We supply screws to builders of small routers, mills and printers, who fit them to linear axes that have their own guides, motor and brake. We need a ball screw with a flanged nut that drops into the housings they already use.

1. Travel is 5 mm a turn, right hand, to lead class C7 (52 micrometres in 300 mm).
2. The shaft is 350 mm long to suit existing frames, with plain ends. Customers turn these down to 12 mm journals for their support bearings.
3. The nut enters a 28 H7 bore and seats on the housing's face. Six M5 screws hold it on a 38 mm circle: three on each side, on the horizontal centreline and 45 degrees above and below it.
4. There is 44 mm of height at the flange, centred on the screw, and 60 mm of length for the nut.
5. It carries 1 kN of thrust for 3,000 km of travel, and a crash peak of 12 kN without dents that spoil the running. The guides take side loads.
6. Rapid travel is 12 m/min.
7. Drive torque is at most 1.0 Nm at 1 kN of thrust.
8. Axial play is at most 0.05 mm.
9. It works among chips and dust and must hold its grease. A standard M6 grease nipple must be reachable from the side with the nut bolted in.
10. Total mass is under 0.8 kg.
11. We expect to sell 20,000 a year. This is a middle-priced product: cost matters, but not at the expense of life.

## Design

**What the axis asks of the screw**

At 5 mm a turn, 12 m/min is 2,400 rpm, and 3,000 km is 600 million turns. The dynamic rating needed at 1 kN is the cube root of 600, or 8.4 kN. Torque at 1 kN and an assumed 90 % efficiency is 1,000 x 0.005 / (2 pi x 0.9) = 0.88 Nm. That leaves 0.12 Nm for grease and wipers, so I prefer wipers that don't touch the shaft.

**A shaft between a 12 mm journal and a 28 mm bore**

The customer's journal sets the smallest shaft. I take 3.175 mm balls, a stocked size, on a 16.6 mm circle round a 16 mm shaft. The groove's root is then 13.36 mm across, so a 12 mm journal turns clean. A 14 mm shaft with the same groove has an 11.36 mm root, and the groove would still show in the journal.

A 20 mm shaft loses on the other side. The wiper recess would grow from 21.4 to 25.4 mm and leave 1.2 mm of wall in a 27.8 mm barrel, too little for a locking thread. The shaft alone would also weigh about 0.76 kg.

At 12 kN the 16 mm shaft's root carries 12,000 / 140 = 86 MPa, and a 12 mm journal 12,000 / 113 = 106 MPa. As a pin-ended strut 350 mm long the shaft buckles at about 26 kN.

**Getting the balls back inside the barrel**

An outside return tube must pass over the loaded balls. Its centre then lies at least 8.3 + 3.175 + 0.5 = 11.98 mm from the axis, and its outside at 14.06 mm, before any clearance. The housing's radius is 14 mm. A return hole drilled along the wall fares no better: between the nut's groove and the grinding relief there is 3.78 mm of steel, and a 3.4 mm hole leaves 0.38 mm for both sides together.

So each circuit is one turn, closed by a deflector that lifts the balls over the shaft's crest and drops them one lead back. The ball's centre rises 1.35 mm, to a radius of 9.65 mm. Its underside is then at 8.06 mm, just clear of the 8 mm crest. The crossing takes 78 degrees of the turn, and its steepest slope is about 27 degrees. It is symmetric, so the balls flow equally well both ways.

I estimate a dynamic rating of 7.3 kN for three circuits and 9.3 kN for four. Three miss the 8.4 kN, so I use four. They stand a quarter turn apart, which balances the radial forces, in two pairs with an idle turn between. Each holds 16 balls and about one ball's length of free space.

**Groove and play**

Both grooves are gothic arches of 1.68 mm radius, 0.53 of the ball's diameter, touching it at about 45 degrees. One row of balls therefore takes thrust both ways. The nut's bore is 17.2 mm, 0.6 mm clear of the crest on each side, so load passes only through the balls.

The drawn backlash is about 0.02 mm, and graded balls set it in each nut. Two preloaded nuts would remove it, but each needs at least four circuits to reach the life. Eight circuits at the 6.25 mm spacing of a pair, with two wipers, take about 61 mm before any spacer. That is over the 60 mm allowed, and preload would eat into the torque.

**The nut's outside**

The flange is 48 mm across and 10 mm thick. M5 heads on a 38 mm circle reach 46.5 mm, so a round flange can't fit a height of 44 mm. The screws stand in two side groups, so I cut flats 40 mm apart above and below them.

The seat is ground to 27.986 mm, within g6, over 7.5 mm of length. A 2.5 mm relief lets the wheel run out at the flange, and behind the seat the barrel drops to 27.8 mm. The M6 port is in the flange's rim, midway between two bolt holes and 5.25 mm from the housing's face. Its 1.5 mm oilway is drilled 1 mm off the port's centre, toward the housing. It enters the bore 0.5 mm behind the front wiper, so the wiper doesn't cover it. A set screw plugs the port until the customer fits the 45-degree nipple, which is to be packed with the nut and isn't in the model yet.

**Keeping chips out without drag**

A nylon wiper sits in each end of the nut. Its 16.2 mm bore and the rib that follows the groove both run about 0.1 mm clear of the shaft. An M3 dog-point screw stands in a pocket in the rim and keeps the wiper from turning, without pressing it on to the shaft. The price is that dust finer than the 0.1 mm gap can pass, and that the wipers hold grease but no pressure.

**Making 20,000 a year**

The shaft is 100Cr6, hardened to 58-62 HRC at the skin. A groove cut in passes on the lathe would be slow at this volume, and our shop has no thread rolls, so the shaft is bought rolled to our drawing, straightened and to class C7. Its supplier anneals the ends over the length of the journals, which the order names. The groove has one section from end to end, with shoulders rounded to 0.5 mm because balls climb over them at every return.

The nut is 16MnCr5, turned and bored from bar, then milled and drilled. It is case-hardened where the balls run, ground on the seat and polished in the track. The windows have round ends for an end mill. They face four ways, so a three-axis mill would need four set-ups, and eight more for the slanting cuts at their ends. All these cuts lie square to the nut's axis, so the nut is milled in one clamping on a rotary axis. At each end of a window the track is eased by 0.1 to 0.15 mm, so that a ball takes up its load on a ramp.

Deflectors (acetal, 80,000 a year) and wipers (PA6, 40,000) are injection moulded. The deflector's channel is open toward the shaft and draws straight. The wiper's rib stops at 270 degrees so that the mould opens without unscrewing. Balls, dog-point screws, the port plug and the nipple are bought too.

**Assembly**

The deflectors go in through the bore and are pressed outward into their windows until two lugs seat in the nut's groove. Grease holds the balls while they are laid in, from each deflector outward. The shaft follows, pushing out a transfer tube. The wipers are wound along the shaft into their recesses, and their screws are run in until they touch and backed off a quarter turn. The set screws and port plug get weak thread-locker.

**Check against the brief**

1. Travel of 5 mm a turn, right hand: met. Class C7: to be tested. Polishing doesn't correct what hardening does to lead and straightness, so the rolled shaft is straightened and ordered to C7. The nut's track is only polished after hardening, and must be ground if the pair still misses.
2. Shaft 350 mm, plain ends: met. The root leaves a full 12 mm journal, and the ends come annealed for turning.
3. Housing fit: met, with a 27.986 mm seat and six 5.5 mm holes on 38 mm.
4. Room: met, at 40 mm high and 50 mm long. The bare shaft gives 350 - 50 = 300 mm of stroke, less once the ends are turned.
5. Life: (9.3 / 1)³ is 804 million turns, or about 4,000 km. This rests on an estimated rating. ISO 3408-5 takes a tenth off it for class C7, and 8.37³ is 586 million turns, or about 2,930 km: just missed. The rating must be worked out in full before release, a fifth circuit added if it stays short (the nut has 10 mm of length to spare), and the life tested. At 12 kN about 45 balls share the load, 12,000 / (45 x 0.707) = 377 N each. I estimate 3,600 MPa of contact pressure against a usual limit of 4,200. Polishing that eases the arch could add a tenth or more, so this is to be tested too.
6. Speed: ball circle times speed is 16.6 x 2,400 = 39,840, under the usual 50,000 for such screws. Held in a bearing at each end, the shaft would whirl only near 13,000 rpm. Smooth running is to be tested.
7. Torque: 0.88 Nm by calculation. Drag must stay under 0.12 Nm and is to be tested.
8. Play: 0.02 mm as drawn. To be checked on each nut, since it depends on ball grading.
9. M6 nipple at the side: met, with the 45-degree nipple. Where the housing is wider than the flange, it would block a grease gun's coupler, about 15 mm across, on a straight one. The customer must fit the nipple, pointing away from the housing, before the nut goes in. Its body, about 9 mm across, needs 4.5 mm and a little more to be aimed. The port's axis is 10 - 4.75 = 5.25 mm from the housing's face, which leaves 0.75 mm; in line with the oilway it would be at 4.25 mm, too near. Keeping chips out and grease in: to be tested. Keeping fine dust out: missed, since it passes the wipers' 0.1 mm gap. It calls for wipers with a light lip on the shaft, whose drag counts under 7. The lip's shape in the groove, its material and its wear have to be worked out and tried, and the model doesn't have it.
10. Mass: met, at about 0.67 kg.
11. Volume: the processes suit it, since the shaft is bought rolled and the nut is milled in one clamping. A cut groove and twelve milling set-ups would be slow. Cost: not costed.

Two limits remain for the machine builder. The screw doesn't lock itself, so the motor or brake must hold the load. It also has no end stops: a nut wound off the shaft spills its balls. On an upright axis the load then drops, so the machine must have stops that halt the carriage before the nut reaches either end of the groove.

The instructions packed with each screw must state both limits and demand these stops.

design.py (build123d, millimetres) builds the pieces and their assembly, and ends with product, the parts list, where each made piece names the folder of its shop programs. Its other words: bodies: what moves as one, the first standing still; joins: how the copies of a body hold; joints: a tree, each at 0 in the pose drawn; order: each copy with the way it comes from, and how far; show: about six seconds of the product at work; stands: false if it is held, hung or bolted down; mounted: what a wall, door or bench holds; comes_out: pulls right out; spins: how it spins; part_of: the larger machine; yearly: how many are made in a year; spec: the ratings, loads, sizes and flows of such a product.

FILE: design.py
"""Ball screw 16 x 5, 350 long, with a flanged single nut of four ball circuits."""
from math import cos, radians, sin

from build123d import *


# Ball track, right hand
LEAD = 5
BALL_D = 3.175  # 1/8 inch nominal; the play is set by choosing among graded balls
BALL_CIRCLE = 16.6
ARCH_R = 1.68  # flanks of the gothic arch
CONTACT = 45  # contact angle
BALL_PLAY = 0.008  # at each flank in the axial section; the helix's slant takes half, which leaves 0.02 of backlash
ARCH_SHIFT = (ARCH_R - BALL_D / 2 - BALL_PLAY) * sin(radians(CONTACT))

# Shaft
SHAFT_D, SHAFT_L, SHAFT_CHAMFER = 16, 350, 1
SHOULDER_R = 0.5  # between groove and crest
SHAFT_AHEAD = 185  # length that stands before the flange

# Nut: "ball nut 16", DIN 69051 form B. z runs back from the flange's front; angles count from the upper flat
NUT_L = 50
NUT_BORE = 17.2
FLANGE_D, FLANGE_T, FLATS = 48, 10, 40
BOLT_CIRCLE, BOLT_HOLE, BOLT_STEP = 38, 5.5, 45
BARREL_D = 27.8
SEAT_D, SEAT_L = 27.986, 10  # the middle of 28 g6, for the housing's H7 bore
RELIEF_D, RELIEF_W, RELIEF_R = 27.4, 2.5, 0.6  # run-out for the grinding wheel
EDGE, HOLE_EDGE = 0.4, 0.2  # chamfers
RECESS_D = 21.4  # for the wipers
RECESS_L = 4.5
SCREW_D, SCREW_SINK, SCREW_Z = 3, 3.4, 2.5  # M3 set screws that key the wipers
SCREW_MOUTHS = [(SCREW_Z, FLATS / 2), (NUT_L - SCREW_Z, BARREL_D / 2)]  # (z, radius)
SCREW_L, DOG_D, DOG_L = 4, 2, 1  # ISO 4028
SCREW_TOP = BARREL_D / 2 - 0.15  # radius at which both screws end
PORT_D, PORT_CORE, PORT_L, PORT_DEPTH, PORT_SINK = 6, 5, 7, 9, 6.4  # M6 x 1, for a DIN 71412 nipple or a grease line
PLUG_L, PLUG_SUNK = 5, 0.3  # shuts the port until then
OILWAY_D = 1.5
OILWAY_Z = RECESS_L + 0.5 + OILWAY_D / 2  # it passes behind the wiper's recess
PORT_Z, PORT_ANGLE = OILWAY_Z - 1, 90 + BOLT_STEP / 2  # forward of the oilway, so that a nipple's body clears the housing

# Circuits: four deflectors a quarter turn apart, in two pairs with an idle turn of groove between
BALLS, BALL_PITCH = 16, 3.39  # in each circuit, which leaves one ball's length free
TRACK_Z = NUT_L / 2 + 2.75 * LEAD  # where the nut's groove passes angle 0, so that one wiper fits both ends
LAST_ANGLE = 230
LAST_Z = TRACK_Z - LEAD / 2 + LEAD * LAST_ANGLE / 360
TURNS_BEFORE = (4.75, 3.5, 1.25, 0)  # along the track from the last window
WINDOWS = [((LAST_ANGLE - 360 * turns) % 360, LAST_Z - LEAD * turns) for turns in TURNS_BEFORE]  # (angle, z)
WINDOW_L, WINDOW_W, WINDOW_SLANT = 14, 6, 22
# At both ends of a window the track is eased 0.1 to 0.15, to the size of the deflector's channel, and takes the load on a ramp
LEAD_IN_D, LEAD_IN_L, LEAD_IN_DIVE = 3.5, 3, 22  # a chord that leans so far inward from the track
LEAD_IN_ANGLE, LEAD_IN_Z = 41, 1.85  # from the window's middle

# Deflector
CROSSING, LIFT = 39, 1.35  # half the angle in which a ball crosses the crest, and its rise
CHANNEL_W, CHANNEL_FLARE = 3.4, 4
DEFLECTOR_GRIP = 0.08  # over its window's length and width: pressed in, it stays and seals
DEFLECTOR_BORE, DEFLECTOR_TOP, DEFLECTOR_EDGE = 16.4, 27, 0.3
LUG_ANGLE = 15

# Wiper
WIPER_D, WIPER_MOUTH = RECESS_D - 0.04, 0.6  # the recess centres it, clear of the shaft
WIPER_BORE, WIPER_DRAFT = 16.2, 0.5
NOTCH_W, NOTCH_ANGLE = 1.5, 30  # two notches in the face, to wind it in and out
NOTCH_DEPTH = 0.8
POCKET_D, POCKET_R = DOG_D + 0.1, SCREW_TOP - SCREW_L - 0.15  # the dog point stands in it without pressing
RIB_R, RIB_ARC = 1.5, 270  # under one turn, so that the mould opens straight

LOW = (Align.CENTER, Align.CENTER, Align.MIN)
HIGH = (Align.CENTER, Align.CENTER, Align.MAX)


def wound(angle):
    """A move of so many degrees along the track."""
    return Pos(0, 0, LEAD * angle / 360) * Rot(0, 0, angle)


def in_track(z):
    """The place at z in the nut for a piece whose own helix passes angle 0 at its origin."""
    return Pos(0, 0, z) * Rot(0, 0, 360 * (z - TRACK_Z) / LEAD)


def radial(angle, z, r=0):
    """A plane that looks outward at that angle; its y runs along the nut."""
    a = radians(angle)
    return Plane((r * cos(a), r * sin(a), z), x_dir=(-sin(a), cos(a), 0), z_dir=(cos(a), sin(a), 0))


def ball_path(angle):
    """A ball's centre, from the middle of its deflector: back over the crest, then round the groove."""
    across = sin(radians(90 * max(-1, min(1, angle / CROSSING))))
    r = BALL_CIRCLE / 2 + LIFT * (1 - across**4)
    return Vector(r * cos(radians(angle)), r * sin(radians(angle)), LEAD * (angle / 360 - across / 2))


def ball_centres():
    """One circuit, ball behind ball; they are laid in from the deflector outward."""
    centres = [ball_path(-180)]
    for step in range(-18000, 18000):
        point = ball_path(step / 100)
        if len(centres) < BALLS and (point - centres[-1]).length > BALL_PITCH:
            centres.append(point)
    return sorted(centres, key=lambda centre: -centre.X)


def lead_ins():
    """For each end of each window, a place on the ball circle whose z looks out through the window."""
    return [Pos(0, 0, z - way * LEAD_IN_Z) * radial(angle + way * LEAD_IN_ANGLE, 0, BALL_CIRCLE / 2).location * Rot(0, way * (LEAD_IN_DIVE - 90), 0)
            for angle, z in WINDOWS for way in (1, -1)]


def groove_section(side):
    """The gothic arch, x radial and y axial: side is -1 in the shaft and 1 in the nut."""
    with BuildSketch() as section:
        with Locations((BALL_CIRCLE / 2 - side * ARCH_SHIFT, ARCH_SHIFT)):
            Circle(ARCH_R)
        with Locations((BALL_CIRCLE / 2 - side * ARCH_SHIFT, -ARCH_SHIFT)):
            Circle(ARCH_R, mode=Mode.INTERSECT)
        if side < 0:  # rounded shoulders, which run out just over the crest
            with Locations((SHAFT_D / 2 + 0.03, 0)):
                Rectangle(BALL_D, LEAD - SHOULDER_R, align=(Align.MIN, Align.CENTER))
            fillet(section.vertices().group_by(Axis.X)[1].sort_by(Axis.Y)[1:3], SHOULDER_R)
    return section.face()


def helical(section, arc=360):
    """A section swept along the track."""
    path = Helix(LEAD, LEAD * arc / 360, BALL_CIRCLE / 2, mode=Mode.PRIVATE)
    return Solid.sweep(Plane.XZ * section, path, is_frenet=True)


def make_shaft():
    turn = helical(groove_section(-1))  # bought rolled to this section, straightened and to class C7, since the shop has no thread rolls
    with BuildPart() as shaft:
        Cylinder(SHAFT_D / 2, SHAFT_L, rotation=(0, 0, 45), align=LOW)
        chamfer(shaft.edges().filter_by(GeomType.CIRCLE), SHAFT_CHAMFER)
        with Locations([(0, 0, k * LEAD) for k in range(-1, SHAFT_L // LEAD + 1)]):
            add(turn, mode=Mode.SUBTRACT)
    return shaft.part


def make_nut():
    turn = helical(groove_section(1))  # cut on the lathe and polished after hardening, since the shop has no thread grinder
    with BuildPart() as nut:
        with BuildSketch(Plane.XZ) as wall:
            Polygon((RECESS_D / 2, 0), (FLANGE_D / 2, 0), (FLANGE_D / 2, FLANGE_T), (RELIEF_D / 2, FLANGE_T),
                    (RELIEF_D / 2, FLANGE_T + RELIEF_W / 2), (SEAT_D / 2, FLANGE_T + RELIEF_W),
                    (SEAT_D / 2, FLANGE_T + SEAT_L), (BARREL_D / 2, FLANGE_T + SEAT_L + EDGE),
                    (BARREL_D / 2, NUT_L), (RECESS_D / 2, NUT_L), (RECESS_D / 2, NUT_L - RECESS_L),
                    (NUT_BORE / 2, NUT_L - RECESS_L), (NUT_BORE / 2, RECESS_L), (RECESS_D / 2, RECESS_L), align=None)
            chamfer([*wall.vertices().group_by(Axis.Y)[-1], wall.vertices().sort_by_distance((FLANGE_D / 2, FLANGE_T))[0]], EDGE)
            fillet(wall.vertices().sort_by_distance((RELIEF_D / 2, FLANGE_T))[0], RELIEF_R)
        revolve(axis=Axis.Z)
        Box(FLATS, 2 * FLANGE_D, NUT_L, align=LOW, mode=Mode.INTERSECT)
        chamfer(nut.edges().group_by(Axis.Z)[0], EDGE)
        for middle in (90, 270):
            with Locations(Plane.XY.reverse()), PolarLocations(BOLT_CIRCLE / 2, 3, middle - BOLT_STEP, 3 * BOLT_STEP):
                CounterSinkHole(BOLT_HOLE / 2, BOLT_HOLE / 2 + HOLE_EDGE, FLANGE_T, 90)
        with Locations([(0, 0, TRACK_Z % LEAD + k * LEAD) for k in range(-1, NUT_L // LEAD)]):
            add(turn, mode=Mode.SUBTRACT)
        with BuildSketch(*[radial(angle, z) for angle, z in WINDOWS]):
            SlotOverall(WINDOW_L, WINDOW_W, rotation=-WINDOW_SLANT)
        extrude(amount=SEAT_D, mode=Mode.SUBTRACT)
        with Locations(lead_ins()):
            Cylinder(LEAD_IN_D / 2, 2 * LEAD_IN_L, mode=Mode.SUBTRACT)
        for z, r in SCREW_MOUTHS:
            with Locations(radial(0, z, r)):
                CounterSinkHole(SCREW_D / 2, SCREW_SINK / 2, r, 90)
        with Locations(radial(PORT_ANGLE, PORT_Z, FLANGE_D / 2)):
            CounterSinkHole(PORT_D / 2, PORT_SINK / 2, PORT_L, 90)
            Hole(PORT_CORE / 2, PORT_DEPTH)
        with Locations(radial(PORT_ANGLE, OILWAY_Z, FLANGE_D / 2)):
            Hole(OILWAY_D / 2, FLANGE_D / 2)
    return nut.part


def return_channel():
    """The S-shaped way over the crest: a half round on flared legs, open toward the shaft."""
    with BuildSketch() as section:
        with BuildLine():
            roof = CenterArc((0, 0), CHANNEL_W / 2, CHANNEL_FLARE, 180 - 2 * CHANNEL_FLARE)
            foot = PolarLine(roof @ 0, 2, CHANNEL_FLARE - 90) @ 1
            Polyline(foot, (-foot.X, foot.Y), roof @ 1)
        make_face()
    with BuildPart() as channel:
        for angle in range(-60, 61, 5):
            way = ball_path(angle + 1) - ball_path(angle - 1)
            with BuildSketch(Plane(ball_path(angle), x_dir=Vector(1, 0, 0).cross(way), z_dir=way)):
                add(section.sketch)
        loft()
    return channel.part


def deflector_plug():
    """Built about the screw's axis, on +x. The two lugs rest in the nut's idle groove and take the balls' outward push."""
    with BuildPart() as lug:  # a ball's nose on a straight shank, which draws from the mould
        with BuildSketch(), Locations((-BALL_D / 2, 0)):
            SlotCenterToCenter(BALL_D, BALL_D)
            split(bisect_by=Plane.XZ)
        revolve(axis=Axis.X)
    with BuildPart() as plug:
        with BuildSketch(radial(0, 0, DEFLECTOR_BORE / 4)):
            SlotOverall(WINDOW_L + DEFLECTOR_GRIP, WINDOW_W + DEFLECTOR_GRIP, rotation=-WINDOW_SLANT)
        extrude(amount=DEFLECTOR_TOP / 2)
        Cylinder(DEFLECTOR_TOP / 2, WINDOW_L, rotation=(0, 0, 180), mode=Mode.INTERSECT)
        chamfer(plug.faces().sort_by(Axis.X)[-1].edges(), DEFLECTOR_EDGE)
        with Locations([(Pos(0, 0, way * LEAD / 2) * wound(way * LUG_ANGLE) * Pos(BALL_CIRCLE / 2, 0, 0)).position for way in (1, -1)]):
            add(lug.part)
        Cylinder(DEFLECTOR_BORE / 2, WINDOW_L, rotation=(0, 0, 180), mode=Mode.SUBTRACT)
    return plug.part


def make_deflector():
    plug, channel = deflector_plug(), return_channel()
    with BuildPart() as deflector:
        add(plug)
        add(channel, mode=Mode.SUBTRACT)
    return deflector.part


def make_wiper():
    """A ring with a rib that sweeps the shaft's groove, built as it sits in the front recess. The second pocket serves at the rear."""
    with BuildSketch() as section, Locations((BALL_CIRCLE / 2, 0)):
        Circle(RIB_R)
    rib = in_track(RECESS_L / 2) * wound(-RIB_ARC / 2) * helical(section.face(), RIB_ARC)
    with BuildPart() as wiper:
        with BuildSketch():
            Circle(WIPER_D / 2)
        extrude(amount=RECESS_L, taper=WIPER_DRAFT)
        Cylinder(WIPER_BORE / 2, RECESS_L, rotation=(0, 0, 90), align=LOW, mode=Mode.SUBTRACT)
        chamfer(wiper.faces().sort_by(Axis.Z)[0].inner_wires()[0].edges(), WIPER_MOUTH)
        add(rib)
        Box(RECESS_D, RECESS_D, RECESS_L, align=LOW, mode=Mode.INTERSECT)
        Box(RECESS_D, NOTCH_W, NOTCH_DEPTH, rotation=(0, 0, NOTCH_ANGLE), align=LOW, mode=Mode.SUBTRACT)
        with Locations([radial(angle, SCREW_Z, POCKET_R) for angle in (0, 180)]):
            Cylinder(POCKET_D / 2, SCREW_L, align=LOW, mode=Mode.SUBTRACT)
    return wiper.part


def make_ball():
    with BuildPart() as ball:
        Sphere(BALL_D / 2)
    return ball.part


def make_set_screw(d=SCREW_D, length=SCREW_L, dog=DOG_L):
    """ISO 4028 with its dog point, or ISO 4026 without."""
    with BuildPart() as screw:
        Cylinder(d / 2, length - dog, align=HIGH)
        chamfer(screw.edges().sort_by(Axis.Z)[0], d / 10)
        if dog:
            Cylinder(DOG_D / 2, length, align=HIGH)
        with BuildSketch():
            RegularPolygon(d / 4, 6, major_radius=False)
        extrude(amount=-0.4 * min(d, length), mode=Mode.SUBTRACT)
    return screw.part


# The screw lies along y, with the nut on its lower flat
AXIS_AT = [0, 0, FLATS / 2]
NUT = Plane(AXIS_AT, x_dir=(0, 0, 1), z_dir=(0, 1, 0)).location
DEFLECTORS = [NUT * Pos(0, 0, z) * Rot(0, 0, angle) for angle, z in WINDOWS]
BALL_PLACES = [place * Pos(centre) for centre in ball_centres() for place in DEFLECTORS]
PLUG = NUT * radial(PORT_ANGLE, PORT_Z, FLANGE_D / 2 - PLUG_SUNK).location

if __name__ == "__main__":
    deflector, wiper, ball, screw = make_deflector(), make_wiper(), make_ball(), make_set_screw()
    assembly = Compound(children=[
        NUT * make_nut(),  # Nut-1
        NUT * in_track(-SHAFT_AHEAD) * make_shaft(),  # Shaft-1
        *[place * deflector for place in DEFLECTORS],  # Deflector
        *[place * ball for place in BALL_PLACES],  # Ball
        NUT * wiper,  # Wiper-1
        NUT * Pos(0, 0, NUT_L) * Rot(0, 180, 0) * wiper,  # Wiper-2
        NUT * radial(0, SCREW_Z, SCREW_TOP).location * screw,  # Front set screw-1
        NUT * radial(0, NUT_L - SCREW_Z, SCREW_TOP).location * screw,  # Rear set screw-1
        PLUG * make_set_screw(PORT_D, PLUG_L, 0),  # Port plug-1
    ])


def from_bore(name, place):
    """A step that brings a piece along the bore and then outward to its place."""
    at = place.position
    inward = Vector(-at.X, 0, FLATS / 2 - at.Z).normalized() * BALL_CIRCLE / 2
    return {"put": [name], "path": [list(inward), [0, -NUT_L - LEAD, 0]]}


def wound_on(name, way, travel):
    return {"put": [name], "from": [0, way, 0], "travel": travel + LEAD, "lead": LEAD, "at": AXIS_AT}


SHAFT_BEHIND = SHAFT_L - SHAFT_AHEAD - NUT_L
STROKE = [-SHAFT_AHEAD, SHAFT_BEHIND]  # no end stops: beyond this the nut winds off
RATING = 17600  # N along the axis, static, for four circuits
SET_SCREW = {"bought": f"set screw with dog point, ISO 4028 M{SCREW_D} x {SCREW_L}", "material": "steel", "finish": "blackened steel", "grams": 0.15,
             "threads": [{"male": True, "d": SCREW_D, "pitch": 0.5, "from": [0, 0, 0], "to": [0, 0, DOG_L - SCREW_L]}]}
product = {
    "name": "Ball screw 16 x 5 with flanged nut",
    "yearly": 20000,
    "pieces": {
        "Shaft": {"folder": "shaft", "material": "bearing steel 100Cr6", "finish": "polished steel"},
        "Nut": {"folder": "nut", "material": "case-hardening steel 16MnCr5", "finish": "grey steel"},
        "Deflector": {"folder": "deflector", "material": "acetal (POM)", "finish": "grey plastic"},
        "Wiper": {"folder": "wiper", "material": "PA6", "finish": "#dcdccb plastic"},
        "Ball": {"bought": f"BALL {BALL_D}"},
        "Front set screw": SET_SCREW,
        "Rear set screw": SET_SCREW,
        "Port plug": {"bought": f"ISO4026 M{PORT_D}x{PLUG_L}", "finish": "blackened steel"},
    },
    "part_of": "linear axis of a CNC machine",
    "stands": False,
    "mounted": ["Shaft-1"],  # the shaft turns in the machine's bearings, and the nut is bolted to its carriage
    "bodies": {"shaft": ["Shaft-1"],
               "nut": ["Nut-1", "Wiper-1", "Wiper-2", "Front set screw-1", "Rear set screw-1", "Port plug-1",
                       *[f"Deflector-{k + 1}" for k in range(len(DEFLECTORS))], *[f"Ball-{k + 1}" for k in range(len(BALL_PLACES))]]},
    "joins": [*[[f"Deflector-{k + 1}", "Nut-1", "press"] for k in range(len(DEFLECTORS))],
              *[[screw, "Nut-1", "glue"] for screw in ("Front set screw-1", "Rear set screw-1", "Port plug-1")]],  # weak thread-locker
    # It doesn't lock itself: the machine's motor or brake holds the load
    "joints": [{"name": "travel", "type": "screw", "on": "shaft", "moves": "nut", "at": AXIS_AT, "axis": [0, 1, 0], "pitch": LEAD,
                "range": [360 * mm / LEAD for mm in STROKE], "comes_out": True}],
    "spins": {"axis": [0, 1, 0], "at": AXIS_AT},  # the machine's motor turns the shaft, and its guides keep the nut from turning
    "spec": {"size": [FLANGE_D, SHAFT_L, FLATS], "grams": 670,
             "mates": [["Nut-1", "ball nut 16"], ["Nut-1", f"M{PORT_D}"]],
             "loads": [{"on": "Nut-1", "newtons": RATING, "way": [0, 1, 0], "at": [0, 0, FLATS / 2]}]},
    "order": [
        {"put": ["Nut-1"]},
        *[from_bore(f"Deflector-{k + 1}", place * Pos(BALL_CIRCLE / 2, 0, 0)) for k, place in enumerate(DEFLECTORS)],
        # Grease and a transfer tube keep the balls in place until the shaft pushes the tube out
        *[from_bore(f"Ball-{k + 1}", place) for k, place in enumerate(BALL_PLACES)],
        wound_on("Shaft-1", -1, SHAFT_BEHIND + NUT_L),
        wound_on("Wiper-1", -1, SHAFT_AHEAD + RECESS_L),
        wound_on("Wiper-2", 1, SHAFT_BEHIND + RECESS_L),
        {"put": ["Front set screw-1", "Rear set screw-1"], "from": [0, 0, 1], "travel": 15},  # run in until they touch, and a quarter turn back
        {"put": ["Port plug-1"], "from": list(Plane(PLUG).z_dir), "travel": 2 * PLUG_L},
    ],
    "show": [{"move": {"spin": 360 * 31, "travel": -360 * 31}, "seconds": 3.5}, {"move": {"spin": 0, "travel": 0}, "seconds": 3.5}],
}
